We need a four-axis palletizing robot arm with a foam vacuum gripper, for companies that build packaging lines and put the arm into their own end-of-line cells. They want one machine that picks single cartons, rows and part layers and stacks them on floor pallets. It has to carry 185 kg at the flange, gripper included, out to 3,143 mm from the swing axis. The goods themselves go up to 139 kg with a top of about 1,000 x 1,000 mm, and down to single cartons of 400 x 300 mm and 20 kg. With the pallet centred 2 m out, it must serve everything from the bottom layer to a 2 m stack, always level, lengthwise or crosswise.

Swing is a full circle. Swing and arm run at 140°/s and the tool turns at 305°/s, day and night, in dusty halls at 0 to 45 °C. It should repeat within 1 mm. If power fails, the arm stays where it is. If the control fails, something solid must catch the loaded swing within 25° past the end of its travel. Supply is 400 V three-phase, 3 kW on average. The line builder provides the control cabinet, compressed air at 6 bar and a blower giving 0.3 bar of vacuum. The tool face is ISO 9409-1-125-6-M10, so they can fit other grippers.

The base gets 1,300 x 1,100 mm of floor. Arm and gripper without cabinet should weigh 1,525 kg and be moved by fork truck, with tines of 100 x 60 mm that spread to 1.1 m between centres. We'll build 500 a year. We have machining, gear hobbing, welding, paint and assembly in house, and the usual foundries, forges, sheet metal shops, extruders, moulders and drive suppliers nearby.

## Design

The far end sets the loads. At 3.143 m and 140°/s (2.44 rad/s) the load feels 2.44² x 3.143 = 18.8 m/s² outward, nearly twice its weight. So 185 kg pulls sideways with 3.5 kN while it hangs with 1.8 kN. The gripper may weigh 46 kg, since 139 kg of goods must fit inside the 185.

**Keeping the load level without a motor for it**

A powered pitch joint at the wrist would keep the load level, but its motor and reducer would ride at the end of the arm and eat payload. I use two parallelograms instead. A rear rod runs from the turret to a lever on the elbow line, and a front rod runs from that lever to the wrist. The wrist then copies the turret's attitude in every position.

Such a linkage fails where rod and arm fall in line, so the pivots sit off the arms' travel. The lower arm moves from 44° behind upright to 100° forward. The rear pivots, 520 mm back and 252 mm up, stay at least 15.9° from that dead line, which leaves 578 x sin 15.9° = 158 mm of lever. The front pair keeps 20°, or 192 mm.

The forearm motor could sit at the elbow. Its reducer, stator, rotor and brake come to 100 kg, which would add 100 x 9.81 x 1.22 = 1.2 kN m to the shoulder and more inertia to the swing. I put it on the shoulder line, facing the lower arm's drive. It turns a 600 mm crank, and a curved link takes the motion to the forearm's tail.

Arms of 1,220 and 1,300 mm, opened to 165°, span 2,498 mm. With 390 mm from swing axis to shoulder and 255 mm from wrist to flange, that makes 3,143 mm. The shoulder stands at 1,500 mm. For gripper centres 1.6 to 2.4 m out and foam heights of 0.35 to 2.2 m, the lower arm needs −16° to 75° and the forearm −98° to −6°, well inside the travel.

**Four drives**

Swing, lower arm and crank each have the same type of motor: 40 N m lasting, 115 at peak, 5,000 rpm.

- Lower arm: payload, wrist and forearm are about 305 kg, so a level arm asks 305 x 9.81 x 1.22 = 3.7 kN m. Arm and linkage add 2 to 3. The drive gives 40 x 202.5 x 0.85 = 6.9 kN m, at 4,725 rpm for 140°/s.
- Forearm: 240 kg at 1.3 m asks 3.1 kN m, plus a little for the casting, of the same 6.9.
- Swing: the loaded arm has about 3,250 kg m². The reducer's 12.25 kN m peak brings it to full speed in 0.65 s. Lasting torque is 4.9 kN m, again the reducer's limit. Its bearings take 34 kN m of tilt. At full reach the payload makes 5.7, and I estimate about 7 more from the robot's own weight.
- Tool: goods and gripper have about 29 kg m², so 490 N m reaches 305°/s in 0.3 s. With goods 0.45 m tall and centred, the load's centre is 0.37 m under the bearings, and the outward pull tilts them with 1.3 kN m of their 1.76, or 1.5 at the end of the swing's ramp.

The shoulder bearings take 15 kN m. I estimate up to 13 on the lower arm's, from the swing's peak and the link's pull.

The crank link has a catch. At 90° between the arms, the 17.5 kN m peak pulls it with 29 kN, but at 165° the lever shrinks to 155 mm and the same torque would make 113 kN. The controller must therefore cut forearm torque near both ends, to hold the link to 60 kN. The link runs 203 mm beside the middle of the crank's bearings, so that pull tilts them with 12.2 kN m.

All motors have spring-applied brakes. The large ones hold 60 N m, or 12 kN m at the arm, so a power cut leaves it standing. Swing and tool motors stand beside their axes on a spur stage, which frees the centres for cables. We hob gears but don't grind them, so the teeth are finish-hobbed in 42CrMo4 that is already quenched and tempered. No later heat moves them. I estimate 745 MPa on the swing flanks at peak, against 750 for life: no reserve there, so the stage must be worked out to ISO 6336 before release, and its gears made wider if they fall short.

**Iron near the floor, aluminium far out**

At 500 a year, patterns pay for themselves and a casting gives closed boxes with their bosses. The pedestal is cast iron with 10 mm legs and a 14 mm ribbed deck. I estimate 60 MPa under 30 kN m of tilt. Turret, crank, lower arm, link and rods are ductile iron. Forearm, lever and wrist housing are A356, because weight there costs torque on several axes: the forearm weighs about 65 kg and would weigh 170 in iron. Only seats, joint faces and holes are machined.

Pivots turn on tapered roller bearings behind lip seals. Shims or nuts set the large ones free of play, which repeatability needs and dust would otherwise spoil.

For a runaway swing, a dog under the turret pushes a slider against a steel tube, 50 x 3 mm. At 320 mm radius the drive's peak makes 38 kN, which the tube should bear. In a crash it should fold at about 115 kN over 93 mm, or 10.7 kJ. The loaded arm holds 3,250 x 2.44² / 2 = 9.7 kJ. The spinning rotor and gears add about 1.5, so it works only with the drive cut and its brake on. The tube is then replaced. Most of the 115 x 0.32 = 37 kN m goes through the lower arm's bearings, far over their 15, so they must be checked after a crash. A failed control may leave the motor pushing past the reducer's limit, with 115 x 157.5 x 0.85 = 15.4 kN m, so the tube must become longer and stronger. The deck has room for 20° of push: 9.7 + 1.5 + 15.4 x 0.35 = 16.6 kJ, or 148 kN over 112 mm. That raises the 37 kN m to 47, and the reducer's supplier must confirm that the bearings still hold the arm then.

**Holding cartons by their tops**

Single suction cups need a known carton pattern. I use five extruded bars with foam pads, 804 x 916 mm over the foam, three close together for single cartons and two further out for layers. They have 285 cells of 897 mm², which hold 285 x 897 x 0.03 = 7.7 kN. At friction 0.5 and full reach, 139 kg asks 139 x 18.8 / 0.5 + 1,364 = 6.6 kN. It holds in a steady swing, but only by a factor of 1.17. The 0.65 s ramp adds 2.44 / 0.65 x 3.143 = 11.8 m/s² across, which asks 7.5 kN at its end and leaves a factor of 1.02. A factor of 2 needs the swing held to 95°/s, with gentle ramps. The goods then feel 1.658² x 3.143 = 8.6 m/s² outward, but the forearm at 140°/s can add 2.44² x 1.3 = 7.7, which brings the factor down to 1.3.

A 400 x 300 mm carton covers 45 cells, or 1.2 kN, and at 20 kg asks 0.95, or 1.1 at the end of that ramp. Each cell breathes through a 1.5 mm hole, so all 285 together pass about 500 mm², less than the 34 mm bore of the hose stub.

**Lines across moving joints**

Cables rise through the swing axis. The wrist harness follows the rear rod and passes through the hollow elbow and wrist shafts on their axes, so forearm motion twists it but doesn't bend it. The 6 bar air runs along in it to the gripper's valves, which blow the goods off. The 56 mm vacuum hose is too thick for that and lies on the rods. A swivel would let the tool turn freely, but it is one more seal to leak. I leave it out and limit the tool to −45° to +135° with this gripper. Half a turn covers lengthwise and crosswise.

**Building and servicing it**

Pedestal, swing reducer and turret go up first. Crank and lower arm get their reducers on the bench and are screwed from outside to two holders in the turret. Forearm, link, lever, wrist and rods follow, then harness and gripper. Each motor comes off by four screws without opening an arm joint. Its brake goes with it, so the arm must be propped first. The prop must come with the machine, made to hold both lower arm and forearm, the first with up to 6.7 kN m.

**Against the brief**

- Reach 3,143 mm: met by geometry.
- Payload 185 kg: met at peak torque, with the link limit above. But a level lower arm asks up to 6.7 of the lasting 6.9 kN m, partly by estimate, so arm and linkage must be weighed and the sum redone before release.
- Full swing circle: met by the arm, as the stop acts only from ±182°. The blower's hose reaches the rear rod from outside, so the line builder must hang it to follow the swing.
- Speeds: missed with goods, as the grip allows the swing only 95°/s, and the arm less than its 140°/s meanwhile. Unless you agree to that, the gripper needs deeper vacuum or side clamps. The motors reach those of swing and tool at about 3,700 and 3,600 rpm. The arm axes need 4,725 rpm of 5,000. At 1.3 N m/A that makes 1.3 / √3 x 495 = 371 V of back EMF, which leaves little of the 400 V, so their top speed under load is to be tested. Mains may also fall to 360 V, so these motors need a winding with fewer turns, or amplifiers that weaken the field. The large reducers turn at 23 rpm and the tool's at 51, slightly over the 20 and 50 or so that catalogues list for such sizes, so the supplier must confirm them.
- Pallet from bottom layer to 2 m, both directions: met by the arm's travel, and kept level by the two rods. Below about −75° of forearm, which the near bottom rows need, the hanging hoses may brush each other: to be tested.
- 139 kg of goods: held in a steady swing at full speed by a factor of only 1.17, and by 1.02 at the end of the hardest ramp, which is too little to rely on. The line builder's controller must hold the swing to 95°/s, with gentle ramps, and slow the arm while it swings, from every pick until the goods are let go, single cartons too; this costs cycle time. By its sizes the gripper comes to about 47 kg with its hoses, so with such goods the 185 kg is slightly exceeded: windows in the five bar saddles, nearly 6 kg together, must save over 1 kg, to be weighed.
- Single cartons: to be tested with the blower, since most cells are then open.
- Repeat within 1 mm, 3 kW average, running day and night, dust and 0 to 45 °C: to be tested.
- Standing still without power: met by the brakes, with 12 kN m against the lower arm's 6.7 at most. If the blower stops too, the goods may fall, so the line builder must keep people out from under them.
- Swing caught within 25°: about 20° by estimate with the drive cut and its brake on, but missed if the drive still pushes, until the tube is changed, which should make it 22°. It wants a crush test.
- Tool face: met, ISO 9409-1-125-6-M10.
- Floor: met, 1,140 x 954 mm over fork pockets and sockets, before the cable plugs, which must keep to the 146 mm left.
- Fork truck: met, with openings of 118 x 80 mm clear of the screw heads, 990 mm between centres.
- Mass 1,525 kg: missed. I estimate 1,690 kg, 11% over. Turret with drives (648 kg) and pedestal group (520 kg) are the places to look. Can you accept 1,690 kg? If not, thinner walls there must save 165 kg, with stress and stiffness worked out anew.

The model below still shows the machine without these changes. We can't release it before the swing stop, the bearings' hold in a crash, the speed limits with goods, the prop, the saddles, the lower arm's torque, the arm motors' winding, the swing gears and the total mass are settled.

design.py (build123d, millimetres) builds the pieces and their assembly, and ends with product, the parts list, where each made piece names the folder of its shop programs. Its other words: bodies: what moves as one, the first standing still; joins: how the copies of a body hold; joints: a tree, each at 0 in the pose drawn; stops: copies that meet at the end of a range; loops: pins that close a linkage; couples: gears, screws, belts and cables; cables: drawn only; order: each copy with the way it comes from, and how far; show: about six seconds of the product at work; stands: false if it is held, hung or bolted down; mounted: what a wall, door or bench holds; carries: the load of its use; yearly: how many are made in a year; spec: the ratings, loads, sizes and flows of such a product; drives: what moves each axis; tools: tool points with their payload; unit: two parts of one bought reducer or screw. Part 1 of 5:

FILE: design.py
"""Four-axis palletizing robot, 185 kg at 3,143 mm, on its pedestal, with a five-bar foam vacuum gripper."""

import math
from collections import defaultdict
from functools import cache
from typing import NamedTuple

from build123d import *


class Eye(NamedTuple):
    """A round end of an outline, by its centre. Other corners are (x, y) or (x, y, fillet radius)."""
    x: float
    y: float
    r: float


class Pad(NamedTuple):
    """A round machined face. With a spigot, bore is that spigot's diameter."""
    at: Plane
    d: float
    bore: float = 0
    spigot: float = 0


class Seat(NamedTuple):
    """A machined bore that begins start under the face, with a lead-in chamfer."""
    at: Plane
    d: float
    depth: float
    start: float = 0
    through: bool = False
    lead: float = 0.8


class Holes(NamedTuple):
    """Drilled holes. kind: clear, blind, tap (blind), tap through, ream (blind) or ream through; head: a counterbore's diameter and depth; fine: a pitch that isn't the coarse one.
    broken: how many of their ends, the mouth first, lie open to the hand and are countersunk."""
    at: Plane
    spots: list
    d: float
    depth: float
    kind: str = "clear"
    head: tuple = ()
    fine: float = 0
    broken: int = 0

    @property
    def pitch(self):
        return self.fine or PITCH[self.d]


class Rim(NamedTuple):
    """The broken edge of a machined face: a circle, an arc of it between two angles, or an outline through corners, which may be that of a window."""
    at: Plane
    d: float = 0
    arc: tuple = (0, 360)
    corners: list = ()
    window: bool = False


class Servo(NamedTuple):
    """A servo motor. Lengths run from the mounting face to the rear; bearings and seal are bore, outside, width; plug is foot, barrel, length."""
    name: str
    side: float
    pilot: float
    bolt: int
    bolt_r: float
    plate: float
    frame_end: float
    length: float
    cap: float
    tie: int
    tie_r: float
    stator: float
    shrink: float
    rotor: float
    stack: tuple
    winding: float
    brake: tuple
    brake_key: float
    shaft: float
    nose: tuple
    key: tuple
    seat: float
    hub: float
    seal: tuple
    front: tuple
    rear: tuple
    plug: tuple
    lead: float


def on(x, y, z, way):
    """The plane through a point that looks out along way."""
    normal = {"+X": (1, 0, 0), "-X": (-1, 0, 0), "+Y": (0, 1, 0), "-Y": (0, -1, 0), "+Z": (0, 0, 1), "-Z": (0, 0, -1)}.get(way, way)
    return Plane((x, y, z), x_dir=(0, 1, 0) if normal[0] else (1, 0, 0), z_dir=normal)


def polar(r, angle):
    return r * math.cos(math.radians(angle)), r * math.sin(math.radians(angle))


def ring(r, count, first=0.0):
    return [polar(r, first + 360 * k / count) for k in range(count)]


def four(x, y):
    return [(x, y), (-x, y), (-x, -y), (x, -y)]


def flipped(spots):
    """The same spots, seen from the other side."""
    return [(x, -y) for x, y in spots]


def leaning(angle):
    """The direction in the arm's plane that rises by angle from +x."""
    x, z = polar(1, angle)
    return x, 0, z


# ---------------------------------------------------------------- Axes and pose
SHOULDER_X, SHOULDER_Z = 390, 1500  # height over the floor
LOWER, FORE, TAIL = 1220, 1300, 600
WRIST_X, FLANGE_Z = 255, -160
REAR_PIVOT, FRONT_PIVOT = (-520, 252), (485, 280)  # the levelling rods, from the shoulder, elbow and wrist lines
J2, J3, J4 = -21, 1, 3  # lower arm forward of upright, forearm above level, flange
J1_RANGE, J2_RANGE, J3_RANGE, J4_RANGE = (-180, 180), (-44, 100), (-126, 10), (-360, 360)

# ---------------------------------------------------------------- Standard parts
PITCH = {3: 0.5, 4: 0.7, 5: 0.8, 6: 1, 8: 1.25, 10: 1.5, 12: 1.75, 16: 2}
PORT_PITCH = 1  # M8x1, for screw plugs DIN 906, grease nipples DIN 71412 and the air elbows
CLEAR = {3: 3.4, 4: 4.5, 5: 5.5, 6: 6.6, 8: 9, 10: 11, 12: 13.5, 16: 17.5}
HEAD = {3: (5.5, 2.5), 4: (7, 3), 5: (8.5, 4), 6: (10, 5), 8: (13, 6), 10: (16, 8), 12: (18, 10), 16: (24, 14)}  # ISO 4762: head, key
SINK = {4: (8, 4.5), 5: (10, 5.5), 6: (11, 6.5), 8: (15, 8.5), 10: (18, 10.5), 12: (20, 12.5), 16: (26, 16.5)}
TOP, UNDER = on(0, 0, 0, "+Z"), on(0, 0, 0, "-Z")
RELIEF = 6  # the grease rooms cast into the faces that carry the reducers
CORE_PRINT = 30
EDGE_BREAK, HOLE_BREAK = 0.8, 0.5
CORD, GROOVE_W, GROOVE_H = 3, 4, 2.3  # O-rings in the reducers' faces and round the motors' pilots
BUFFER = (48, 20)
DOWEL = (10, 20)
MASTER_PIN = 10  # with its axis at zero, a gauge pin passes a reamed hole in each of the two links, and the encoder is set
TIGHT, SNUG = 0.03, 0.012  # mean interference of the large bearings' outer rings, and of the small bearings' pressed rings

# ---------------------------------------------------------------- Pivots
BIG_BEARING, BIG_SEAL, LEVER_BEARING, LEVER_SEAL = (65, 100, 23), (75, 100, 10), (65, 100, 53), (75, 90, 8)
LEVER_CUPS, LEVER_CAGE = 42, 97  # the back-to-back pair: width over its cups, and the bore that clears its cages. Its load centres lie 52 apart
ROD_BEARING, ROD_SEAL = (30, 55, 34), (36, 48, 7)
ROD_NUT, LEVER_NUT = (30, 44, 11, 1.5), (60, 80, 13, 2)  # thread, outside, height and pitch of the self-locking nuts GUK 30 and GUK 60, the first the size of its bearing and the second one size smaller
COLLAR, SHAFT_SEAT, SHAFT_BOSS, SHAFT_BORE = 25, 66, 36, 42
SHIM, NUT_SEAL = (90, 100, 1), (55, 72, 8)  # the shims clear the cages, and are chosen at assembly to set the preload
WINDOW, ELBOW_WINDOW_ANGLE, WRIST_WINDOW_ANGLE = (60, 36), 65, 180  # where the harness leaves the elbow shaft and enters the wrist shaft
CUP_END = COLLAR + BIG_BEARING[2]
CAP_T, CAP_SPOTS = 10, ring(61, 4, 0)
ELBOW_HUB, ELBOW_RIGHT, ELBOW_LEFT, FORK_GAP = 78, -178, 136, 8
WRIST_HUB, WRIST_EAR = 62, 120
WRIST_SPIGOT, WRIST_END = WRIST_EAR - WRIST_HUB - CUP_END - SHIM[2], WRIST_EAR + CAP_T + 1 - WRIST_HUB
LEVER_IN, LEVER_OUT = 152, 224
LEVER_RACE = LEVER_IN + 14 - ELBOW_HUB
LEVER_THREAD = LEVER_RACE + LEVER_BEARING[2]
LEVER_SPIGOT, LEVER_HAT = LEVER_OUT - ELBOW_HUB - LEVER_THREAD + (LEVER_BEARING[2] - LEVER_CUPS) / 2, 20
ELBOW_END = LEVER_OUT + LEVER_HAT + 1 - ELBOW_HUB
EYE_R, EYE_W, EYE_LIP, EYE_OFF, EYE_SPOTS = 42, 52, 11, 18, ring(34.5, 4, 45)  # the lip leaves 3.5 between seal and cage
PIN_FLANGE, PIN_SPOTS = 10, ring(29, 8, 22.5)
PIN_RACE = EYE_OFF + EYE_LIP
PIN_THREAD = PIN_RACE + ROD_BEARING[2]
REAR_FACE, WRIST_FACE, EAR_T = 188, 141, 35
FRONT_FACE = WRIST_FACE + 2 * EYE_OFF + EYE_W
PIN_BOSS, CLEVIS_BOSS, FORE_BOSS, LEVER_BOSS = 82, 94, 118, 204  # across the machined faces round the pivots
CLEVIS = (-48, -13, 54, 84)  # the four faces of the forks on crank and tail
LINK_Y = 19
LINK_RACE = CLEVIS[3] - (LINK_Y - EYE_W / 2 + EYE_LIP + ROD_BEARING[2])

# Turned pieces, as (radius, height)
BIG_R, PIN_R = BIG_BEARING[0] / 2 + 0.02, (ROD_BEARING[0] + SNUG) / 2
PIN_CREST, PIN_ROOT = ROD_NUT[0] / 2, ROD_NUT[0] / 2 - 1.2  # the thread is of class 6g, so the bearing passes over it
LEVER_THREAD_END, PIN_END = LEVER_THREAD + LEVER_NUT[2] + 3, PIN_THREAD + ROD_NUT[2] + 3


def pivot_shaft(hub):
    """A hollow shaft that is shrunk through both bosses of the forearm, from its far end to its own collar."""
    end, seat = -2 * hub - CUP_END, SHAFT_SEAT / 2 + 0.04
    return [(SHAFT_BORE / 2, end), (31.5, end), (BIG_R, end + 1), (BIG_R, 1 - 2 * hub), (seat, 1.6 - 2 * hub), (seat, 0), (37.5, 0), (37.5, COLLAR - 2), (36.8, COLLAR), (BIG_R, COLLAR)]


def shaft_mouth(start, end):
    """The seal land and the flared mouth at the end of a hollow shaft that the harness passes."""
    return [(NUT_SEAL[0] / 2, start), (NUT_SEAL[0] / 2, end - 2), (26.7, end), (SHAFT_BORE / 2 + 3, end), (SHAFT_BORE / 2, end - 3)]


WRIST_SHAFT = pivot_shaft(WRIST_HUB) + [(BIG_R, CUP_END - 1), (31.5, CUP_END), *shaft_mouth(CUP_END, WRIST_END)]
ELBOW_SHAFT = pivot_shaft(ELBOW_HUB) + [(BIG_R, LEVER_THREAD - 5), (31.5, LEVER_THREAD - 4), (28.5, LEVER_THREAD - 4), (28.5, LEVER_THREAD), (30, LEVER_THREAD), (30, LEVER_THREAD_END - 2),
                                        *shaft_mouth(LEVER_THREAD_END, ELBOW_END)]
PIVOT_COLLAR = [(33.1, 0), (37.5, 0), (37.5, COLLAR - 2), (36.8, COLLAR), (32.5, COLLAR), (32.5, 0.6)]
LEVER_SPACER = [(33.1, CUP_END), (36.3, CUP_END), (36.3, CUP_END + 4), (37.5, CUP_END + 7), (37.5, LEVER_RACE - 1.5), (37, LEVER_RACE), (33.1, LEVER_RACE), (32.57, LEVER_RACE - 0.6), (32.57, CUP_END + 0.6)]
ROD_PIN = [(0, -20), (14, -20), (14.99, -19), (14.99, 0), (38, 0), (38, PIN_FLANGE - 1), (37, PIN_FLANGE), (18, PIN_FLANGE), (18, PIN_RACE - 1), (17.5, PIN_RACE), (PIN_R, PIN_RACE),
           (PIN_R, PIN_THREAD - 4), (14.3, PIN_THREAD - 3), (PIN_ROOT, PIN_THREAD - 3), (PIN_ROOT, PIN_THREAD), (PIN_CREST, PIN_THREAD), (PIN_CREST, PIN_END - 1.2), (PIN_ROOT, PIN_END), (0, PIN_END)]
LINK_PIN_HEAD, LINK_PIN_END, SLEEVE_END = 14, 105, 134
LINK_PIN = [(0, -LINK_PIN_HEAD), (45, -LINK_PIN_HEAD), (47, 2 - LINK_PIN_HEAD), (47, -0.5), (46.5, 0), (17.99, 0), (17.99, LINK_RACE - 1), (17.5, LINK_RACE), (PIN_R, LINK_RACE),
            (PIN_R, LINK_PIN_END - 1), (14, LINK_PIN_END), (0, LINK_PIN_END)]
LEVER_PIN = LINK_PIN[:6] + [(min(r, 17.99), z + EAR_T) for r, z in ROD_PIN[8:]]
SLEEVE_START = LINK_RACE + ROD_BEARING[2]
LINK_SLEEVE = [(15.5, SLEEVE_START), (17.5, SLEEVE_START), (17.98, SLEEVE_START + 1), (17.98, SLEEVE_END - 1), (17, SLEEVE_END), (9, SLEEVE_END), (9, SLEEVE_END - SINK[10][1]),
               (5.5, SLEEVE_END - SINK[10][1]), (5.5, LINK_PIN_END + 2), (15.03, LINK_PIN_END + 2), (15.03, SLEEVE_START + 0.5)]
EYE_SPIGOT = EYE_W - EYE_LIP - ROD_BEARING[2]


def cap_profile(d, thick, seat, spigot, wall, bore=0, hollow=0):
    """A cap whose spigot bears on an outer bearing ring; with a bore it holds a lip seal."""
    r = seat / 2 - 0.06
    inside = [(bore / 2 + 0.8, thick), (bore / 2, thick - 0.8), (bore / 2, -spigot)] if bore else [(0, thick), (0, hollow), (seat / 2 - wall, hollow), (seat / 2 - wall, -spigot)]
    return [(r - 0.6, -spigot), (r, 0.6 - spigot), (r, 0), (d / 2, 0), (d / 2, thick - 1.5), (d / 2 - 1.5, thick), *inside]


EYE_CAP_T, ROD_CAP_T, EYE_CAP_GRIP = 7, 11, 3
ELBOW_CAP = cap_profile(156, CAP_T, BIG_BEARING[1], -ELBOW_RIGHT - ELBOW_HUB - CUP_END - SHIM[2], 5)
WRIST_CAP = cap_profile(140, CAP_T, BIG_BEARING[1], WRIST_SPIGOT, 5)
WRIST_RETAINER = WRIST_CAP[:6] + [(NUT_SEAL[1] / 2 + 0.8, CAP_T), (NUT_SEAL[1] / 2, CAP_T - 0.8), (NUT_SEAL[1] / 2, CAP_T - NUT_SEAL[2] - 0.5), (NUT_SEAL[1] / 2 - 3, CAP_T - NUT_SEAL[2] - 0.5),
                                  (NUT_SEAL[1] / 2 - 3, -2), (SHIM[0] / 2, -2), (SHIM[0] / 2, -WRIST_SPIGOT)]
ELBOW_RETAINER = cap_profile(140, CAP_T, BIG_BEARING[1], ELBOW_LEFT - ELBOW_HUB - CUP_END, 5, LEVER_SEAL[1])
ROD_CAP = cap_profile(82, ROD_CAP_T, ROD_BEARING[1], EYE_SPIGOT, 3.5, hollow=ROD_CAP_T - 3)
LINK_RETAINER = cap_profile(82, EYE_CAP_T, ROD_BEARING[1], EYE_SPIGOT, 4, ROD_SEAL[1])
LEVER_RETAINER = cap_profile(140, CAP_T, LEVER_BEARING[1], LEVER_SPIGOT, 0)[:6] + [
    (50, CAP_T), (50, LEVER_HAT - 3), (47, LEVER_HAT), (NUT_SEAL[1] / 2 + 0.8, LEVER_HAT), (NUT_SEAL[1] / 2, LEVER_HAT - 0.8), (NUT_SEAL[1] / 2, CAP_T),
    (LEVER_NUT[1] / 2 + 2, CAP_T), (LEVER_NUT[1] / 2 + 2, -4), (LEVER_CAGE / 2, -4), (LEVER_CAGE / 2, -LEVER_SPIGOT)]

# ---------------------------------------------------------------- Motors
MAIN = Servo("Main", side=174, pilot=114.3, bolt=12, bolt_r=100, plate=20, frame_end=246, length=270, cap=45, tie=5, tie_r=85.5, stator=156, shrink=0.2, rotor=100, stack=(46, 166), winding=18,
             brake=(140, 46), brake_key=22, shaft=32, nose=(-79, -18), key=(10, 8, 45), seat=48, hub=38, seal=(38, 55, 7), front=(40, 80, 18), rear=(30, 62, 16), plug=(60, 40, 125), lead=4.5)
SMALL = Servo("Wrist", side=130, pilot=110, bolt=8, bolt_r=72.5, plate=14, frame_end=128, length=144, cap=40, tie=4, tie_r=62.5, stator=112, shrink=0.15, rotor=74, stack=(30, 86), winding=9,
              brake=(100, 24), brake_key=16, shaft=19, nose=(-55, -12), key=(6, 6, 32), seat=30, hub=22, seal=(24, 40, 7), front=(25, 52, 15), rear=(17, 40, 12), plug=(44, 23, 75), lead=2.5)
PILOT_H, REGISTER, CAP_WALL, CAP_TRAY, CAP_DOME = 7, 4, 3, 16, 41
SEAL_WEB, LEAD_ANGLE, SEAT_LEAD = 2, 20, 0.5  # the shoulder that backs the shaft seal; the cones that lead onto the shaft's seats
WEEP_D, WEEP_Z, WEEP_ANGLE = 5, 10, 5
SPRING_ROOM, BEARING_PLATE_T, SOCKET_FOOT = 2, 3, 4
ENCODER, ENCODER_SHAFT, ENCODER_SPOTS = (60, 26), (12, 11), ring(35, 2, 0)

# ---------------------------------------------------------------- Reducers and gears
SWING_Z, SWING_H, SWING_CARRIER, SWING_CASE, SWING_FLANGE = 1004, 136, 380, 450, (520, 25)
SWING_CARRIER_SPOTS = ring(150, 16, 11.25)
SWING_CARRIER_DOWEL, SWING_CASE_DOWEL, SWING_MASTER = [polar(150, 0)], [polar(243, 48)], [polar(272, 255)]
SWING_CASE_SPOTS = [polar(243, a) for a in (-34, -23, -12, -1, 10, 21, 75, 90, 105, 158, 168, 178, 188, 198)]
SWING_GEARS, SWING_GEAR_Z, SWING_GEAR_W, SWING_GEAR_BORE, SWING_GEAR_SPOTS = (3, 23, 97), 191, 27, 130, ring(76, 6)  # module, pinion, wheel
SWING_GEAR_RECESS = (176, 9)
SWING_MOTOR_ANGLE, SWING_SEAL, WRIST_SEAL = 232, (100, 120, 12), (40, 52, 7)
SWING_MOTOR = polar(SWING_GEARS[0] * sum(SWING_GEARS[1:]) / 2, SWING_MOTOR_ANGLE)
SWING_STAGE, SHOULDER_RATIO, WRIST_STAGE = 37.34, 202.52, 32.54
SWING_TUBE = [(47, -36), (49.3, -36), (50.03, -34), (50.03, 0), (52, 0), (52, 5), (50, 5), (50, 252), (49, 255), (47, 255), (45, 253), (45, -34)]
SHOULDER_H, SHOULDER_CARRIER, SHOULDER_CASE, SHOULDER_NOSE, HOLDER_T = 112, 306, 360, 12, 45
SHOULDER_CARRIER_SPOTS, SHOULDER_CASE_SPOTS, INPUT_END, INPUT_SINK = ring(138, 20), ring(167, 16), 109, 17
SHOULDER_CARRIER_DOWEL, SHOULDER_CASE_DOWEL = [polar(138, 9)], [polar(167, 11.25)]
J2_MASTER, J3_MASTER = [polar(227, 52)], [polar(227, 202)]
J2_MOTOR_Y, J3_MOTOR_Y = 175, -285
ARM_FACE, CRANK_FACE = J2_MOTOR_Y - HOLDER_T - SHOULDER_H, J3_MOTOR_Y + HOLDER_T + SHOULDER_H
J2_HOLDER = dict(d=394, face=30, under=-15, spigot=320, recess=300, spots=ring(177, 16, 0))
J3_HOLDER = dict(d=496, face=25, under=5, spigot=400, recess=244, spots=ring(227, 12, 15))
WRIST_Z, WRIST_H, WRIST_CARRIER, WRIST_CASE = -130, 81, 150, 210
WRIST_GEARS, WRIST_GEAR_Z, WRIST_GEAR_W, WRIST_GEAR_BORE, WRIST_GEAR_SPOTS = (2, 33, 72), 108, 18, 54, ring(33, 4)
WRIST_MOTOR_ANGLE = -80
WRIST_MOTOR = polar(WRIST_GEARS[0] * sum(WRIST_GEARS[1:]) / 2, WRIST_MOTOR_ANGLE)
WRIST_CASE_SPOTS, WRIST_CARRIER_SPOTS = ring(94, 6, WRIST_MOTOR_ANGLE + 30), ring(50, 12, 15)
WRIST_CASE_DOWEL, WRIST_CARRIER_DOWEL, WRIST_MASTER = [polar(94, WRIST_MOTOR_ANGLE + 180)], [polar(64, 180)], [(111, 0)]
WRIST_DRAIN = Plane((*polar(WRIST_CASE / 2, 160), 13), (0, 0, 1), (*polar(1, 160), 0))
WRIST_TUBE = [(18, 0), (19.5, 0), (20, 1.5), (20, 154.5), (19.5, 156), (18, 156), (17, 155), (17, 1)]
TOOL_SPOTS, TOOL_PIN = ring(62.5, 6, 30), [(62.5, 0)]  # ISO 9409-1-125-6-M10
TOOL_T = WRIST_Z - FLANGE_Z
TOOL_FLANGE = [(40.8, 0), (79, 0), (80, 1), (80, TOOL_T + 3), (75.5, TOOL_T + 3), (75.03, TOOL_T + 2.5), (75.03, TOOL_T), (17, TOOL_T), (17, 8), (40, 8), (40, 0.8)]
SWING_PINION, WRIST_PINION = dict(hub=52, length=66, face=30), dict(hub=36, length=47, face=22)
HUB_LEAD = 0.6
# With no gear grinder, the teeth are finish-hobbed (grade 7) in steel that is already quenched and tempered, so that no quench moves them. The flanks bear 750 MPa for life,
# and see 470 (J1) and 310 (J4) at rated torque, 745 and 490 at peak
BACKLASH = 0.03  # modules off each tooth

# ---------------------------------------------------------------- Pedestal
FOOT, FOOT_WINDOW, ANCHORS = (1094, 945, 42), (700, 560, 170), four(505, 330) + four(400, 435)
LEG_SIDE = [(312, -50), (478, -50), (478, 700, 300), (406, 890, 150), (406, 1050), (192, 1050), (192, 920, 120), (312, 700, 300)]
LEG_FRONT = [(245, -50), (395, -50), (395, 700, 500), (346, 890, 300), (346, 1050), (168, 1050), (168, 920, 120), (245, 700, 330)]
LEG_EDGE, LEG_WINDOW, LEG_WINDOWS = 45, (56, 100), [(395, 230), (392, 640)]  # the windows, in the legs' inner faces, carry and vent their cores
LEG_WALL, TABLE, TABLE_Z, TABLE_T, SKIRT, APRON = 10, (840, 720), (900, 1004), 14, 12, 30
# Under the deck, four ribs join the legs' inner walls and carry a hub for the cable tube and the J1 reducer's screws. Pads in the legs back the screws of the fork pockets and the stop lugs
SWING_BOSS, SWING_FLOOR, TUBE_SEAT, SWING_HUB, HUB_BAY, TABLE_RIB = 428, 24, 38, 48, (376, 330, 20), 16
TABLE_HUB = [(0, -TUBE_SEAT), (64, -TUBE_SEAT, 4), (66, -SWING_FLOOR, 5), (128, -SWING_FLOOR, 5), (130, -SWING_HUB, 5), (174, -SWING_HUB, 6), (214, -10), (0, -10)]
BACKING_T, POCKET_BACKING, STOP_BACKING = 40, 38, 84
FOOT_T, SOLE, SOLE_H = 10, 240, 4  # between its soles the foot is a channel, open to the floor
FOOT_BAYS = [(235, 290, 60), (288, 258, 8), (288, 385, 100), (362, 462, 8)], [(537, 287, 8), (460, 213, 100), (330, 213, 8), (360, 165, 60)]  # one end of a long and of a short channel
POCKET, POCKET_Y, POCKET_Z, POCKET_SPOTS = (150, 100, 10, 140), 230, 985, [(-5, -40), (-5, 40)]
BOX, BOX_Z, BOX_WALL, BOX_SPOTS, BOX_FEET = (400, 160, 90), 916, 6, four(189, 69), four(181, 35)
BOX_WAYS, BOX_WAY = [(66 * k, -32) for k in range(-2, 3)], 54  # behind the sockets for the power of J3, J2, J1 and J4, and for the signals; a plug or socket passes each
PANEL_T, PANEL_BATTERY, PANEL_PLUG, WRIST_PLUG, BATTERY = 3, (33, 38), 40, 25, (36, 66)
PANEL_NECKS = [PANEL_PLUG] * 3 + [WRIST_PLUG] + [PANEL_PLUG] * 2
PANEL_AIR, AIR_NECK, EARTHS, SIGNAL_WAYS = (BOX_WAYS[4][0], 38), 16, [(x, 58) for x, _ in BOX_WAYS[:4]], ring(12, 6, 90)
POWER_D, WRIST_POWER_D, SIGNAL_D, AIR_D = 16, 10, 7, 8
STRANDS = {"power": (3.3, 3.3), "encoder": (-5.2, 3.4), "tool": (3.4, -5.2), "air": (-4, -4)}  # the wrist harness, packed tight in its sleeve
HARNESS_D, HARNESS_GRIP = 21, 20  # over the sleeve, and in a closed clamp
PAIR_WAYS = ((15, 4.5), (6.5, -7.5))  # closed size and place of a twin clamp's ways, for a motor's power cable and its encoder cable
BOX_FOAM, BOX_RECESS = 6, 4
BOX_PAD, BOX_SPOT_FACE = (34, 26, 8), (16, 2)  # a cast pad under each fixing screw, spot-faced down to the floor
BOARD, BOARD_AT, BOARD_SPOTS, BOARD_LIFT = (60, 50, 1.6), (122, 42), four(25, 20), 10
BOARD_PLUGS, BOARD_PITCH = [(14, -9), (14, 9)], 2.5  # JST XH: pin 1 of the battery's plug and of the encoders'
# The J1 stop: a dog cast under the turret pushes a slider along two rods, which meets a crush tube 2 degrees past either end of the range.
# The tube bears the drive's peak torque (38 kN) unharmed. In a crash it folds at about 115 kN over 93 mm, or 10.7 kJ, and is replaced;
# the loaded arm has 9.7 kJ at full reach and speed, and stands within 20 degrees
DOG_R, DOG = 320, (80, 70, 40)
SLIDER, SLIDER_TRAVEL, CRUSH_TUBE, CRUSH_TUBE_IN = (160, 70, 100), 81, (50, 3, 130), 10
STOP_LUG, STOP_LUG_SPOTS, STOP_DOWEL, STOP_DOWEL_SPOT = (160, 80, 60), [(-22, 28), (22, 28)], (25, 60), (0, 58)
STOP_LUG_Y, STOP_LINE_Z = SLIDER[1] / 2 + SLIDER_TRAVEL + CRUSH_TUBE[2], STOP_LUG[2] / 2
STOP_RODS, STOP_ROD_D, STOP_ROD_IN = [(-54, 0), (54, 0)], 36, 30
STOP_ROD_END = STOP_LUG_Y + STOP_ROD_IN - 0.5

# ---------------------------------------------------------------- Turret, about the shoulder line
TURRET_UNDER, TURRET_DECK, TURRET_TOP, SWING_MOTOR_Z = -385, -335, -250, -222
TURRET_DRUM = [(0, TURRET_UNDER), (285, TURRET_UNDER, 2), (285, TURRET_DECK, 14), (212, TURRET_DECK, 10), (200, TURRET_TOP, 18), (0, TURRET_TOP)]
TUB_SIDE = [(-410, -345), (-330, -381), (-90, -381, 60), (92, -292, 20), (140, -195), (0, -20), (-232, -70), (-320, -205, 150)]
TUB_FRONT = [(-186, -390), (182, -390), (182, 0), (-286, 0), (-286, -235, 120)]
TROUGH_SIDE = [(-430, TURRET_DECK - 2), (-75, TURRET_DECK - 2, 60), (42, -277, 15), (32, -224), (66, -217), (92.3, -282), (300, -282), (300, 100), (-430, 100)]
TROUGH_FRONT = [(-170, -350), (150, -350), (150, 110), (-250, 110), (-250, -225, 90)]
CHEEK_Y, CHEEK_RING_Y, RIGHT_RING_Y = (142, 185), (120, J2_MOTOR_Y + J2_HOLDER["under"]), (J3_MOTOR_Y - J3_HOLDER["under"], -195)
LEFT_RING_R, RIGHT_RING_R, LEFT_RING_FREE = 197, 250, (-116, 26)  # between these angles the left ring stands clear of the cheek
SWING_PAD, GUARD_BOSS = (180, 180, 22), 22
GEAR_ROOM = 175  # its radius leaves the drum a wall of 28
CHEEK = [(-575, -350), (-470, -379), (-90, -379, 60), (88, -290, 40), Eye(0, 0, 192), (-130, 168, 60), (-405, 168, 30), Eye(*REAR_PIVOT, 60), (-535, -20, 300), (-540, -270, 100)]
CHEEK_RING = [(-215, -345), (-60, -345), (75, -280, 30), Eye(0, 0, LEFT_RING_R), (-235, 60, 100)]
CHEEK_WINDOW = [(-435, -235, 25), (-262, -235, 25), (-250, -45, 40), (-435, -45, 25)]
CHEEK_POCKET = [(-425, -22, 15), (-228, -22, 15), (-245, 75, 40), (-395, 75, 40)]
CHEEK_RIB, CHEEK_RIBS = [(-520, 150), (-430, 106, 40), (-230, 106, 40), (-170, 150)], ((70, 86), (138, 158))
CHEEK_SPOTS = [(-480, 100), (-480, -130), (-490, 20), (-400, 105), (-280, 105)]  # tapped holes that hold it on the machine and then take cable clamps
GUARD = [(-530, -310, 40), (-250, -310, 10), (-250, -215, 10), (-440, -215, 10), (-440, -15, 10), (-530, -15, 10)]
GUARD_SPOTS, GUARD_Y, GUARD_T = [(-500, -285), (-270, -285), (-455, -32)], 208, 3
TURRET_STOP = on(76.9, -42, -244, leaning(22))
STOP_SPOTS = [(-50, 0), (50, 0)]
RING_LUG, RING_LUG_Y, RING_LUG_SPOTS = [(-318, -62, 12), (-240, -62), (-240, 47), (-318, 66, 6)], (-275, -124), [(-285, -2), (-285, -40)]
RING_LUG_STOP = on(-282, -153, 60, leaning(76))  # the lower arm's lug meets this buffer 1 degree past the rear end of J2
# The cheeks of the crank's fork meet two buffers on a block, 1 degree past the top end of J3 and well short of the cables
CRANK_STOP, CRANK_STOP_SEAT, CRANK_STOP_SPOTS, CRANK_BUFFER_Y = (50, 136, 30), on(-537, 19, SWING_MOTOR_Z, "+Z"), [(-13, 0), (13, 0)], 43
CRANK_STOP_RIB, CRANK_BUFFERS = [(-562, -70), (-512, -70), (-512, 87, 8), (-562, 87, 8)], [(0, -CRANK_BUFFER_Y), (0, CRANK_BUFFER_Y)]

# ---------------------------------------------------------------- Lower arm, about the shoulder line
ARM_FRONT_X, ARM_REAR_X, ARM_Y, ARM_WALL, ARM_EDGE = 168, -46, -42, 11, 20
ARM_SIDE = [(ARM_FRONT_X, 40), (ARM_FRONT_X, 1000, 350), Eye(0, LOWER, 86), (-80, 980, 500), (ARM_REAR_X, 770, 500), (ARM_REAR_X, 380, 500), (-72, 40)]
ARM_FRONT = [(-142, 20), (22, 20), (22, 200, 200), (60, 350, 200), (60, 790, 100), (133, 905, 100), (133, 1320), (-142, 1320)]
ARM_ROOM, FORK_FLOOR, LEFT_BOSS, RIGHT_BOSS = (228, 1000), 1020, 142, 160
OVALS, OVAL = (333, 553, 773), (124, 74)
BARREL_R, BARREL_IN, BARREL_Y, CUP_R, CUP_Y, BARREL_OPEN = 212, 198, -162, 195, 88, (103, 322)
ARM_STOP = [(165, 121), (229, 158, 8), (174, 210, 60), (163, 270), (150, 270), (140, 160)]
ARM_LUG = [(-128, 232, 6), (-20, 256), (30, 256), (30, 312, 10), (-70, 308, 200), (-152, 272, 6)]
FRONT_STOP, REAR_STOP = on(ARM_FRONT_X + 2, 0, 932, "+X"), on(-72, 0, 885, "-X")
ARM_BOSSES = [on(ARM_FRONT_X + 5, -110, 865, "+X"), on(ARM_FRONT_X + 5, 68, 865, "+X"), on(ARM_REAR_X - 18, -105, 350, "-X")]

# ---------------------------------------------------------------- Crank and curved link
CRANK_R, CRANK_T = 193, 30
CRANK_SIDE = [(-60, -150), (-60, -25), (-215, -12, 200), (-345, 14, 200), Eye(-TAIL, 0, 55), (-335, -112, 300)]
CRANK_PLAN = [(-680, CLEVIS[0] + 2), (-440, CLEVIS[0] + 2, 100), (-240, -122, 100), (-40, -122), (-40, -104), (-150, -30, 60), (-235, -26, 60), (-440, CLEVIS[3] - 3, 80), (-680, CLEVIS[3] - 3)]
CRANK_POCKETS = [[(-435, -66, 8), (-335, -90, 8), (-322, -8, 8), (-435, 10, 8)], [(-318, -94, 8), (-228, -107, 8), (-228, -26, 8), (-305, -12, 8)]]
CRANK_WEB = [(-460, 12), (-190, -96), (-190, -68), (-460, 40)]
CLEVIS_DEPTH = 135
LINK_SIDE = [Eye(0, 0, 50), (-5, 100, 150), (-64, 255, 250), (-64, LOWER - 255, 250), (-5, LOWER - 100, 150), Eye(0, LOWER, 50), (-178, LOWER - 240, 220), (-178, 240, 220)]
LINK_FRONT = [(-23, -70), (23, -70), (23, 90, 300), (35, 260, 300), (35, LOWER - 260, 300), (23, LOWER - 90, 300), (23, LOWER + 70), (-23, LOWER + 70),
              (-23, LOWER - 90, 300), (-35, LOWER - 260, 300), (-35, 260, 300), (-23, 90, 300)]
LINK_POCKET = [(-30, 128, 8), (-78, 252, 260), (-78, LOWER / 2 - 8, 8), (-164, LOWER / 2 - 8, 8), (-164, 243, 200), (-92, 102, 8)]
LINK_WEB = 30
REAR_BAR, FRONT_BAR = (46, 40), (44, 36)  # depth, width
LOOP_ARM = 370  # the harness is clamped so far to each side of the rear rod's upper pivot, and its loop bends on 4 diameters or more over all of J2
HARNESS_CLAMPS, FRONT_ROD_HOLES = (320, LOWER / 2, LOWER - LOOP_ARM), (260, 620, 960)  # tapped holes that hold the rods on the machine; the rear rod's then take cable clamps
ROD_COVER_X, ROD_COVER_T, ROD_COVER_Y = (HARNESS_CLAMPS[0] - 15, HARNESS_CLAMPS[-1] + 15), 1.5, (-10, 24, 60)  # the folded cover of the harness on the rear rod: the ends of its two legs, and its face
ROD_COVER_SPOTS = [(x, 0) for x in (400, 770)]

# ---------------------------------------------------------------- Forearm and lever, about the elbow line
FORE_WALL, FORE_EDGE = 16, 15
FORE_SIDE = [Eye(0, 0, 122), (128, 132, 135), (1050, -70, 400), Eye(FORE, 0, 69), (1080, 58, 400), (235, 277, 300), (-235, 277, 260), (-440, 128, 300), Eye(-TAIL, 0, 55), (-440, 18, 200), (-150, 42, 90)]
FORE_PLAN = [(-680, CLEVIS[0] + 2), (-430, CLEVIS[0] + 2, 150), (-265, -75, 150), (300, -75, 2000), (1150, -59, 2000), (1400, -59), (1400, 59), (1150, 59, 2000), (300, 75, 2000), (-680, 75)]
FORE_ROOM = (-430, FORE + 45)
FORE_OVALS, FORE_OVAL = (450, 720, 990), (92, 46)
FORE_PAD, FORE_PAD_AT, FORE_PAD_SPOTS = (196, 150), on(-6, -78, 186, "-Y"), four(84, 62)
TAIL_STOP = [(-362, 30), (-350, 7, 4), (-305, 7, 4), (-270, 40)]
FORE_CLAMPS = [on(20, 0, 280, "+Z"), on(585, 0, 190, leaning(75.5)), on(1170, 0, 68, "+Z")]
LEVER_SIDE = [Eye(0, 0, 114), Eye(*FRONT_PIVOT, 55), (-10, 106, 220), Eye(*REAR_PIVOT, 57)]
LEVER_PLAN = [(-600, LEVER_IN + 1), (95, LEVER_IN + 1, 60), (270, 212, 300), (400, FRONT_FACE, 200), (560, FRONT_FACE), (560, FRONT_FACE + EAR_T - 3), (250, FRONT_FACE + EAR_T - 3, 150),
              (125, LEVER_OUT - 3, 60), (-112, LEVER_OUT - 3, 60), (-175, 207, 200), (-430, REAR_FACE - 3, 300), (-600, REAR_FACE - 3)]
LEVER_POCKETS = [([(150, 5, 10), (445, 200, 10), (408, 272, 10), (105, 137, 10)], [(90, 182), (270, 232, 300), (460, 250), (460, 290), (90, 290)]),
                 ([(-135, -18, 10), (-95, 119, 10), (-432, 255, 10), (-465, 185, 10)], [(-480, 130), (-80, 130), (-80, 198), (-480, 166)])]
COVER, COVER_WALL, COVER_TURN, COVER_SPOTS, COVER_NOTCH = (164, 53), 6, 25, ring(88, 2, 45), 25

# ---------------------------------------------------------------- Wrist housing, about the wrist line
WRIST_UNDER, WRIST_TOP, WRIST_MOTOR_Z, WRIST_R = -55, 22, 35, 120
WRIST_FORK = [Eye(0, 0, 71), (110, -53, 100), (WRIST_X, -53), (WRIST_X, 20), (100, 20, 60)]
WRIST_LEVER = [(30, -51), (378, -51, 25), Eye(*FRONT_PIVOT, 56), (30, 44)]
WRIST_WINDOW = [(95, 24, 8), (378, 24, 14), (468, 200, 14), (405, 272, 14), (95, 62, 8)]
WRIST_GUSSET = [(335, -40), (380, -40), (505, 195), (478, 205)]
WRIST_POCKETS, WRIST_POCKET = (125, 195, 265, 335), (56, 46, 16)
WRIST_CLAMP = Plane(Pos(172, 45, WRIST_TOP) * Rot(0, 0, -55))
WRIST_SPOT_FACE = (84, 1.5)  # round the rod pin's screws, on the lever's inner face
CABLE_PLATE, CABLE_PLATE_T, CABLE_PLATE_LEG = [(235, 40, 8), (332, 40), (332, 245), (235, 180, 8)], 1.5, 46  # the folded plate that keeps the motor's cables out of the lever's window
CABLE_PLATE_AT, CABLE_PLATE_SPOTS = on(0, WRIST_FACE - EAR_T, 0, "-Y"), [(270, 192), (315, 222)]

# ---------------------------------------------------------------- Gripper, about the tool face
BAR, BAR_Y, BAR_TOP, FOAM_T, END_T = (780, 120, 50), (-398, -138, 0, 138, 398), -72, 20, 12
BAR_WALL, BAR_ROOF, BAR_PORTS, BAR_GROOVES = 4, 10, four(51, 16), (-19, -42)
SLOT_MOUTH, SLOT_LIP, SLOT_ROOM, SLOT_NUT = 5.4, 1.8, (4, 8.4), (8, 2.7)  # the upper groove is a T-slot for square nuts DIN 562 M5
# 285 cells hold 7.7 kN at 0.3 bar. A load of 139 kg asks 6.6 kN not to slide (friction 0.5) at full reach and the top speed of J1, and half of the 7.7 at 95 degrees a second
SUCKERS, SUCKER, RESTRICTOR = [(40 * i - 360, 37 * j) for i in range(19) for j in ((-1, 0, 1), (1, 0, -1))[i % 2]], (32, 29, 6), 1.5
CROSS, CROSS_X = (60, 32, 4, 900), 94
ADAPTER, ADAPTER_SPOTS = (2 * CROSS_X + CROSS[0], 620, 15), four(CROSS_X, 235) + four(CROSS_X, 290)
ADAPTER_BORE = 56
CENTRING_RING = [(22, -14), (27.2, -14), (ADAPTER_BORE / 2 - 0.02, -13.2), (ADAPTER_BORE / 2 - 0.02, 0), (39.98, 0), (39.98, 6.9), (39.2, 7.7), (21, 7.7), (20, 6.7), (20, -12)]  # for the 80 H7 recess of ISO 9409-1
SADDLE, SADDLE_SPOTS, TIE, TIE_SPOTS = (ADAPTER[0], 70, 25), four(CROSS_X, 20), (126, 15, 32), [(-35, 27), (35, 27)]
DUCT, DUCT_X, DUCT_SPOTS, DUCT_PORT, DUCT_SPACER = (80, 50, 4), 292, [(-27, -32), (27, 32)], 40, (6.4, 12, 50)
GASKET_T, GASKET_GAP = 1, 0.8
MANIFOLD_Y, MANIFOLD_STUBS, PORT_L = (-190, 450), (-82, 60), 110
HOSE_D, CUFF, CUFF_BORE = 56, (24, 72), 48.6
TOOL_J4_RANGE = (-45, 135)  # the hose has no swivel: with this gripper the controller's J4 limits are set to this half turn, which lays any pallet pattern
STUB_NECK = [(26, 63), (25, 59), (25, 4)]  # behind the bead, which the band clamp can't pass
HOSE_STUB = [(17, -4), (19.3, -4), (19.9, -3), (19.9, 0), (29, 0), (29, 4), *STUB_NECK[::-1], (26, 65), (24, 70), (21, 70), (21, 6), (17, 2)]
SENSOR_X, VALVE_X, VALVE_BASE, VALVE_FOOT = 275, 198, 14, (-36, -51)
SENSOR_SCREWS, SENSOR_FOOT, SENSOR_NOSE = [(-21, 0), (21, 0)], 5, BAR[2] + 2  # the nose stays 8 behind foam that is squeezed to half


# ================================================================ Ways of building
def outline(corners, grow=0.0):
    """A sketch of straight lines and tangent arcs, anticlockwise through corners and round Eyes."""
    def tangent(a, b):
        run = b[0] - a[0]
        turn = math.atan2(run.Y, run.X) - math.asin((b[1] - a[1]) / run.length)
        return Vector(math.sin(turn), -math.cos(turn))

    def normals(circles):
        return [tangent(a, b) for a, b in zip(circles, circles[1:] + circles[:1])]

    circles = [(Vector(c[0], c[1]), c.r if isinstance(c, Eye) else 0) for c in corners]
    out = normals(circles)
    for k, corner in enumerate(corners):
        mitre = (out[k - 1] + out[k]) / (1 + out[k - 1].dot(out[k]) + 1e-12)
        if isinstance(corner, Eye):
            circles[k] = (circles[k][0], corner.r + grow)
        elif len(corner) == 3:
            r = math.copysign(corner[2], out[k - 1].cross(out[k]).Z)
            circles[k] = (circles[k][0] - mitre * r, r + grow)
        else:
            circles[k] = (circles[k][0] + mitre * grow, 0)
    out = normals(circles)
    with BuildSketch() as sketch:
        with BuildLine():
            for k, (centre, r) in enumerate(circles):
                ahead, next_r = circles[(k + 1) % len(circles)]
                if r:
                    TangentArc(centre + out[k - 1] * r, centre + out[k] * r, tangent=(-out[k - 1].Y, out[k - 1].X))
                Line(centre + out[k] * r, ahead + out[k] * next_r)
        make_face()
    face = sketch.sketch.face()
    return face if face.normal_at().Z > 0 else -face


def side(corners, y0, y1, grow=0.0, mode=Mode.ADD):
    """An outline in (x, z), from y0 to y1."""
    extrude(on(0, y1, 0, "-Y") * outline(corners, grow), y1 - y0, mode=mode)


def front(corners, grow=0.0, mode=Mode.INTERSECT):
    """An outline in (y, z), right through."""
    extrude(on(-1500, 0, 0, "+X") * outline(corners, grow), 3000, mode=mode)


def plan(corners, z0=-1500, z1=1500, grow=0.0, mode=Mode.INTERSECT):
    """An outline in (x, y), from z0 to z1."""
    extrude(on(0, 0, z0, "+Z") * outline(corners, grow), z1 - z0, mode=mode)


def drafted(corners, parting, reach, draft=1.2):
    """An outline in (x, z) that is widest at the parting and leans in to both sides."""
    face = on(0, parting, 0, "-Y") * outline(corners)
    extrude(face, reach, taper=draft)
    extrude(-face, reach, taper=draft)


def flank_edges(part):
    """The edges round the two flanks of a link."""
    flanks = [f for f in part.faces() if abs(f.normal_at().Y) > 0.5]
    edges = [e for f in flanks for e in f.edges()]
    return [e for e in edges if sum(e.is_same(other) for other in edges) == 1]


def turned(profile, at=TOP, mode=Mode.ADD):
    """A profile of (radius, height), revolved about the normal of at."""
    revolve(at.location * (Plane.XZ * outline(profile)), Axis(at.origin, at.z_dir), mode=mode)


def rod(d, z0, z1, at=TOP, spots=((0, 0),), mode=Mode.ADD):
    """Cylinders along the normal of at."""
    with Locations(*[at.location * Pos(x, y, (z0 + z1) / 2) for x, y in spots]):
        Cylinder(d / 2, abs(z1 - z0), mode=mode)


def bore(d, z0, z1, at=TOP, spots=((0, 0),)):
    rod(d, z0, z1, at, spots, Mode.SUBTRACT)


def oblong(w, h, r=0.0):
    return [(x, y, r) if r else (x, y) for x, y in four(w / 2, h / 2)]


def octagon(flats, r):
    return [(*p, r) for p in ring(flats / 2 / math.cos(math.pi / 8), 8, 22.5)]


def block(corners, z0, z1, at=TOP, draft=0.0, mode=Mode.ADD):
    """An outline on at, from z0 to z1, that narrows toward z1 by the draft."""
    face = at.offset(z0) * outline(corners)
    extrude(face if z1 > z0 else -face, abs(z1 - z0), taper=draft, mode=mode)


def pocket(corners, z0, z1, at, draft, r):
    """A cast pocket from z0 to its floor at z1, blended by r."""
    with BuildPart() as hollow:
        block(corners, z0, z1, at, draft)
        fillet(hollow.edges().group_by(Axis(at.origin, at.z_dir * (z1 - z0)))[-1], r)
    return hollow.part


BLIND = ("blind", "tap", "ream")


def drilled_depth(holes):
    """How deep the drill's full diameter goes in a blind hole."""
    return holes.depth + (3 * holes.pitch if holes.kind == "tap" else 2)


def drill_size(holes):
    return round(holes.d - holes.pitch, 2) if "tap" in holes.kind else holes.d - 0.2 * ("ream" in holes.kind)


def hole_shape(holes):
    r, pilot = holes.d / 2, drill_size(holes) / 2
    end = [(0, -holes.depth), (r, -holes.depth)]
    if holes.kind in BLIND:
        deep = drilled_depth(holes)
        end = [(0, -deep - 0.6 * pilot), *([(pilot, -deep), (pilot, -holes.depth), (r, -holes.depth)] if holes.kind == "tap" else [(r, -deep)])]
    mouth = [(r, -holes.head[1]), (holes.head[0] / 2, -holes.head[1]), (holes.head[0] / 2, 1)] if holes.head else [(r, 1)]
    if holes.broken:
        wide = mouth.pop()[0]
        mouth += [(wide, -HOLE_BREAK), (wide + HOLE_BREAK + 1, 1)]
    if holes.broken == 2:
        end = [(0, -holes.depth - 1), (r + HOLE_BREAK + 1, -holes.depth - 1), (r, HOLE_BREAK - holes.depth)]
    with BuildPart() as hole:
        turned([*end, *mouth, (0, 1)])
    return hole.part


def machine(features):
    """Cuts the seats, holes and rims of a list of features."""
    for f in features:
        if isinstance(f, Seat):
            r, top = f.d / 2, -f.start
            mouth = [(r, top - f.lead), (r + f.lead, top), (r + f.lead, top + 0.5)] if f.lead else [(r, top + 0.5)]
            turned([(0, -f.depth - f.through), (r, -f.depth - f.through), *mouth, (0, top + 0.5)], f.at, Mode.SUBTRACT)
        elif isinstance(f, Holes):
            shape = hole_shape(f)
            with Locations(*[f.at.location * Pos(x, y) for x, y in f.spots]):
                add(shape, mode=Mode.SUBTRACT)
        elif isinstance(f, Rim) and f.corners:
            line = f.at * outline(f.corners).outer_wire()
            chamfer([e for e in edges().filter_by(f.at) if line.distance_to(e @ 0.5) < 0.01], EDGE_BREAK)
        elif isinstance(f, Rim):
            r, (start, end) = f.d / 2, f.arc
            corner = outline([(r + 0.5, -EDGE_BREAK - 0.5), (r + 0.5, 0.5), (r - EDGE_BREAK - 0.5, 0.5)])
            revolve(f.at.location * Rot(0, 0, start) * (Plane.XZ * corner), Axis(f.at.origin, f.at.z_dir), end - start, mode=Mode.SUBTRACT)


def machined(blank, features):
    with BuildPart() as piece:
        add(blank)
        machine(features)
    return piece.part


def lathe_piece(profile, features=()):
    with BuildPart() as piece:
        turned(profile)
        machine(features)
    return piece.part


def facing_back(at, thick):
    """The far face of a wall."""
    return Plane(at.offset(-thick).origin, at.x_dir, -at.z_dir)


def relief(r, at):
    """A cast hollow in a machined face."""
    turned([(0, -RELIEF), (r, -RELIEF, 3), (r + 2, 32), (0, 32)], at, Mode.SUBTRACT)


def dowel_hole(at, spots):
    return Holes(at, spots, DOWEL[0], DOWEL[1] / 2 + 1, "ream")


def ports(at, spots, wall):
    """Tapped ways for plugs and nipples."""
    return Holes(at, spots, 8, wall, "tap through", fine=PORT_PITCH)


def motor_seat(at, m, sunk=0):
    """A motor's pilot bore, sunk under at, with the recess for its O-ring."""
    return [Seat(at, m.pilot + 2 * GROOVE_W, sunk + GROOVE_H, sunk, lead=0), Seat(at, m.pilot, sunk + PILOT_H + 2, sunk + GROOVE_H, lead=0.3)]


def pin_mount(at, thick, blind=0, broken=0):
    """The face, pilot bore and screw ring for a rod pin."""
    return [Pad(at, PIN_BOSS + 2), Rim(at, PIN_BOSS), Seat(at, 30, blind or thick, through=not blind), Holes(at, PIN_SPOTS, 6, thick, "tap through", broken=broken)]

def eye_seats(at):
    """The eye of a rod or link, bored from the face at."""
    back = facing_back(at, EYE_W)
    return [Pad(at, 2 * EYE_R), Pad(back, 2 * EYE_R), Seat(at, ROD_BEARING[1] - SNUG, EYE_W - EYE_LIP), Seat(back, ROD_SEAL[1], EYE_LIP + 1, lead=0.5), Holes(at, EYE_SPOTS, 4, 9, "tap")]


CLEVIS_AT = on(-TAIL, CLEVIS[3], 0, "+Y")
CLEVIS_CUTS = [Pad(CLEVIS_AT, CLEVIS_BOSS + 2), Rim(CLEVIS_AT, CLEVIS_BOSS), Seat(CLEVIS_AT, 36, CLEVIS[3] - CLEVIS[0], through=True), Holes(CLEVIS_AT, PIN_SPOTS, 6, 14, "tap")]


def clevis():
    """The fork that takes an eye of the curved link."""
    rod(CLEVIS_BOSS, -16, 0, CLEVIS_AT)
    plan([(-TAIL - 80, CLEVIS[1]), (CLEVIS_DEPTH - TAIL, CLEVIS[1], 10), (CLEVIS_DEPTH - TAIL, CLEVIS[2], 10), (-TAIL - 80, CLEVIS[2])], mode=Mode.SUBTRACT)


# ================================================================ Pedestal
PEDESTAL_TOP = on(0, 0, SWING_Z + 6, "+Z")
POCKET_SEATS = [Plane((sx * TABLE[0] / 2, sy * POCKET_Y, POCKET_Z), (0, 0, 1), (sx, 0, 0)) for sx, sy in four(1, 1)]
BOX_SEAT = Plane((0, TABLE[1] / 2, BOX_Z), (-1, 0, 0), (0, 1, 0))  # on a side that leaves both fork lanes free
STOP_SEATS = [Plane((-DOG_R, way * STOP_LUG_Y, PEDESTAL_TOP.origin.Z), (way, 0, 0), (0, 0, 1)) for way in (1, -1)]
STOP_PADS = [Plane(at.location * Pos(0, STOP_LUG[1] / 2)) for at in STOP_SEATS]
STOP_PAD = oblong(STOP_LUG[0] + 6, STOP_LUG[1] + 6, 6)
SOLES = [on(x, y, 0, "-Z") for x, y in four(415, 340)]
SWING_DRAINS = four(65, 65)
PEDESTAL_CLAMPING = [ports(PEDESTAL_TOP.offset(-6 - RELIEF), SWING_DRAINS, SWING_FLOOR - RELIEF)]  # they hold it on the machine and then take the drain plugs of J1
PEDESTAL_CUTS = [*[Pad(at, SOLE + 2) for at in SOLES], Pad(PEDESTAL_TOP, SWING_BOSS + 2, SWING_CARRIER), Seat(PEDESTAL_TOP, SWING_CARRIER + 0.1, 6), Seat(PEDESTAL_TOP, 100, TUBE_SEAT + 6, 6, True),
                 *[Pad(at, 188) for at in STOP_PADS], *[Rim(at, corners=STOP_PAD) for at in STOP_PADS], Rim(PEDESTAL_TOP, SWING_BOSS),
                 Holes(PEDESTAL_TOP.offset(-6), SWING_CARRIER_SPOTS, 16, 32, "tap"), Holes(TOP.offset(FOOT[2]), ANCHORS, 24, FOOT[2], broken=1)]
PEDESTAL_DRILLED = [*[Holes(at, POCKET_SPOTS, 12, 23, "tap") for at in POCKET_SEATS], Holes(BOX_SEAT, BOX_FEET, 8, 17, "tap"), Holes(BOX_SEAT, EARTHS, 6, 15, "tap"),
                    *[Holes(at, STOP_LUG_SPOTS, 16, 30, "tap") for at in STOP_SEATS], *[Holes(at, [STOP_DOWEL_SPOT], STOP_DOWEL[0], STOP_DOWEL[1] / 2, "ream") for at in STOP_SEATS],
                    dowel_hole(PEDESTAL_TOP.offset(-6), SWING_CARRIER_DOWEL), Holes(PEDESTAL_TOP.offset(-6), SWING_MASTER, MASTER_PIN, TABLE_T, "ream through")]


def round_the_ways(margin):
    x, y = BOX_WAYS[-1]
    return [(u, v + y, r) for u, v, r in oblong(2 * (x + margin) + BOX_WAY, 2 * margin + BOX_WAY, margin)]


def four_legs(inset, z0, z1):
    """The bowed legs, or with inset their hollows."""
    with BuildPart() as part:
        side(LEG_SIDE, 0, 500, -inset)
        front(LEG_FRONT, -inset)
        fillet([e for e in part.edges() if abs((e @ 0 - e @ 1).Z) > 0.01], LEG_EDGE - inset)
        plan(oblong(1200, 1200), z0, z1)
        for x, z in LEG_WINDOWS * bool(inset):
            block(oblong(*LEG_WINDOW, LEG_WINDOW[0] / 2 - 1), -50, 50, on(x, LEG_FRONT[0][0], z, "-Y"))
    pair = [part.part, part.part.mirror(Plane.YZ)]
    return pair + [leg.mirror(Plane.XZ) for leg in pair]


@cache
def leg_cores():
    hollows, (x, y), top = four_legs(LEG_WALL, -CORE_PRINT, TABLE_Z[1] - TABLE_T), TABLE, TABLE_Z[1]
    with BuildPart() as cores:
        add(hollows)
        for middle, wide in ((x / 2, 2 * POCKET_BACKING), (-x / 2, 2 * POCKET_BACKING), (-DOG_R, STOP_BACKING)):
            block(oblong(wide, 2 * BACKING_T, 6), -y / 2, y / 2, on(middle, 0, top, "+Y"), mode=Mode.SUBTRACT)
    return cores.solids()


def table_bays():
    """The rooms under the deck: one in the middle, and one between each two legs."""
    (x, y), (u, v) = (size / 2 for size in TABLE), (size / 2 for size in HUB_BAY[:2])
    outer = [(0, u, x - SKIRT, v), (90, v, y - APRON, u), (180, u, x - SKIRT, v), (270, v, y - SKIRT, u)]
    shapes = [(0, oblong(*HUB_BAY))] + [(turn, [(far, half, 12), (near + TABLE_RIB, half, 12), (near + TABLE_RIB, -half, 12), (far, -half, 12)]) for turn, near, far, half in outer]
    return [pocket(shape, TABLE_Z[0], TABLE_Z[1] - TABLE_T, Plane(Rot(0, 0, turn)), 1, 5) for turn, shape in shapes]


def foot_bays():
    """The four channels under the foot."""
    long, short = FOOT_BAYS
    shapes = long + [(-x, y, r) for x, y, r in long[::-1]], short + [(x, -y, r) for x, y, r in short[::-1]]
    return [pocket(shape, SOLE_H, FOOT[2] - FOOT_T, Plane(Rot(0, 0, turn)), 2, 4) for shape in shapes for turn in (0, 180)]


@cache
def pedestal_skin():
    legs, rooms = four_legs(0, FOOT[2] - 10, TABLE_Z[1] - TABLE_T + 4), table_bays() + foot_bays()
    with BuildPart() as part:
        block(oblong(*TABLE, 55), *TABLE_Z)
        fillet(part.edges().group_by(Axis.Z)[-1], 8)
        rod(SWING_BOSS, -10, 0, PEDESTAL_TOP)
        for at in STOP_PADS:
            block(STOP_PAD, -10, 0, at)
        block([(BOX[0] / 2, 0), (-BOX[0] / 2, 0), (-BOX[0] / 2, -BOX[1] / 2, 10), (BOX[0] / 2, -BOX[1] / 2, 10)], -APRON, 0, BOX_SEAT)
        turned([(72, -6 - RELIEF, 3), (122, -6 - RELIEF, 3), (126, 1), (68, 1)], PEDESTAL_TOP, Mode.SUBTRACT)
        block(oblong(*FOOT[:2], 70), SOLE_H, FOOT[2])
        block(oblong(*FOOT_WINDOW), 0, FOOT[2], mode=Mode.SUBTRACT)
        for sole in SOLES:
            rod(SOLE, -SOLE_H - 2, 0, sole)
        add(rooms, mode=Mode.SUBTRACT)
        turned(TABLE_HUB, TOP.offset(TABLE_Z[1]))
        add(legs)
        fillet([e for e in part.edges().filter_by(Plane.XY) if abs(e.center().Z - FOOT[2]) < 0.01], 10)
        bore(BOX_WAY, -APRON - 1, 1, BOX_SEAT, BOX_WAYS)
        block(round_the_ways(11), -BOX_RECESS, 1, BOX_SEAT, mode=Mode.SUBTRACT)
    return part.part


def make_pedestal():
    with BuildPart() as part:
        add(pedestal_skin())
        add(leg_cores(), mode=Mode.SUBTRACT)
        machine(PEDESTAL_CLAMPING + PEDESTAL_CUTS + PEDESTAL_DRILLED)
    return part.part


STOP_LUG_FACE, STOP_LUG_TOP = on(0, 0, STOP_LINE_Z, "-Y"), TOP.offset(STOP_LUG[2])
STOP_LUG_CUTS = [Holes(STOP_LUG_TOP, STOP_LUG_SPOTS, CLEAR[16], STOP_LUG[2], head=SINK[16]), Seat(STOP_LUG_FACE, CRUSH_TUBE[0] + 0.2, CRUSH_TUBE_IN),
                 *[Seat(on(x, 0, STOP_LINE_Z, "-Y"), STOP_ROD_D + 0.1, STOP_ROD_IN) for x, _ in STOP_RODS]]
STOP_LUG_DRILLED = [Holes(STOP_LUG_TOP, [STOP_DOWEL_SPOT], STOP_DOWEL[0], STOP_LUG[2], "ream through")]
SLIDER_CUTS = [Seat(on(x, -SLIDER[1] / 2, STOP_LINE_Z, "-Y"), STOP_ROD_D + 0.5, SLIDER[1], through=True) for x, _ in STOP_RODS]


def stop_lug_blank():
    with BuildPart() as part:
        Box(*STOP_LUG, align=(Align.CENTER, Align.MIN, Align.MIN))
    return part.part


def slider_blank():
    with BuildPart() as part:
        block(oblong(*SLIDER[:2]), 0, SLIDER[2])
    return part.part


def make_j1_stop_lug():
    return machined(stop_lug_blank(), STOP_LUG_CUTS + STOP_LUG_DRILLED)


def make_j1_stop_slider():
    return machined(slider_blank(), SLIDER_CUTS)


def make_j1_stop_rod():
    with BuildPart() as part:
        rod(STOP_ROD_D, -STOP_ROD_END, STOP_ROD_END)
    return part.part
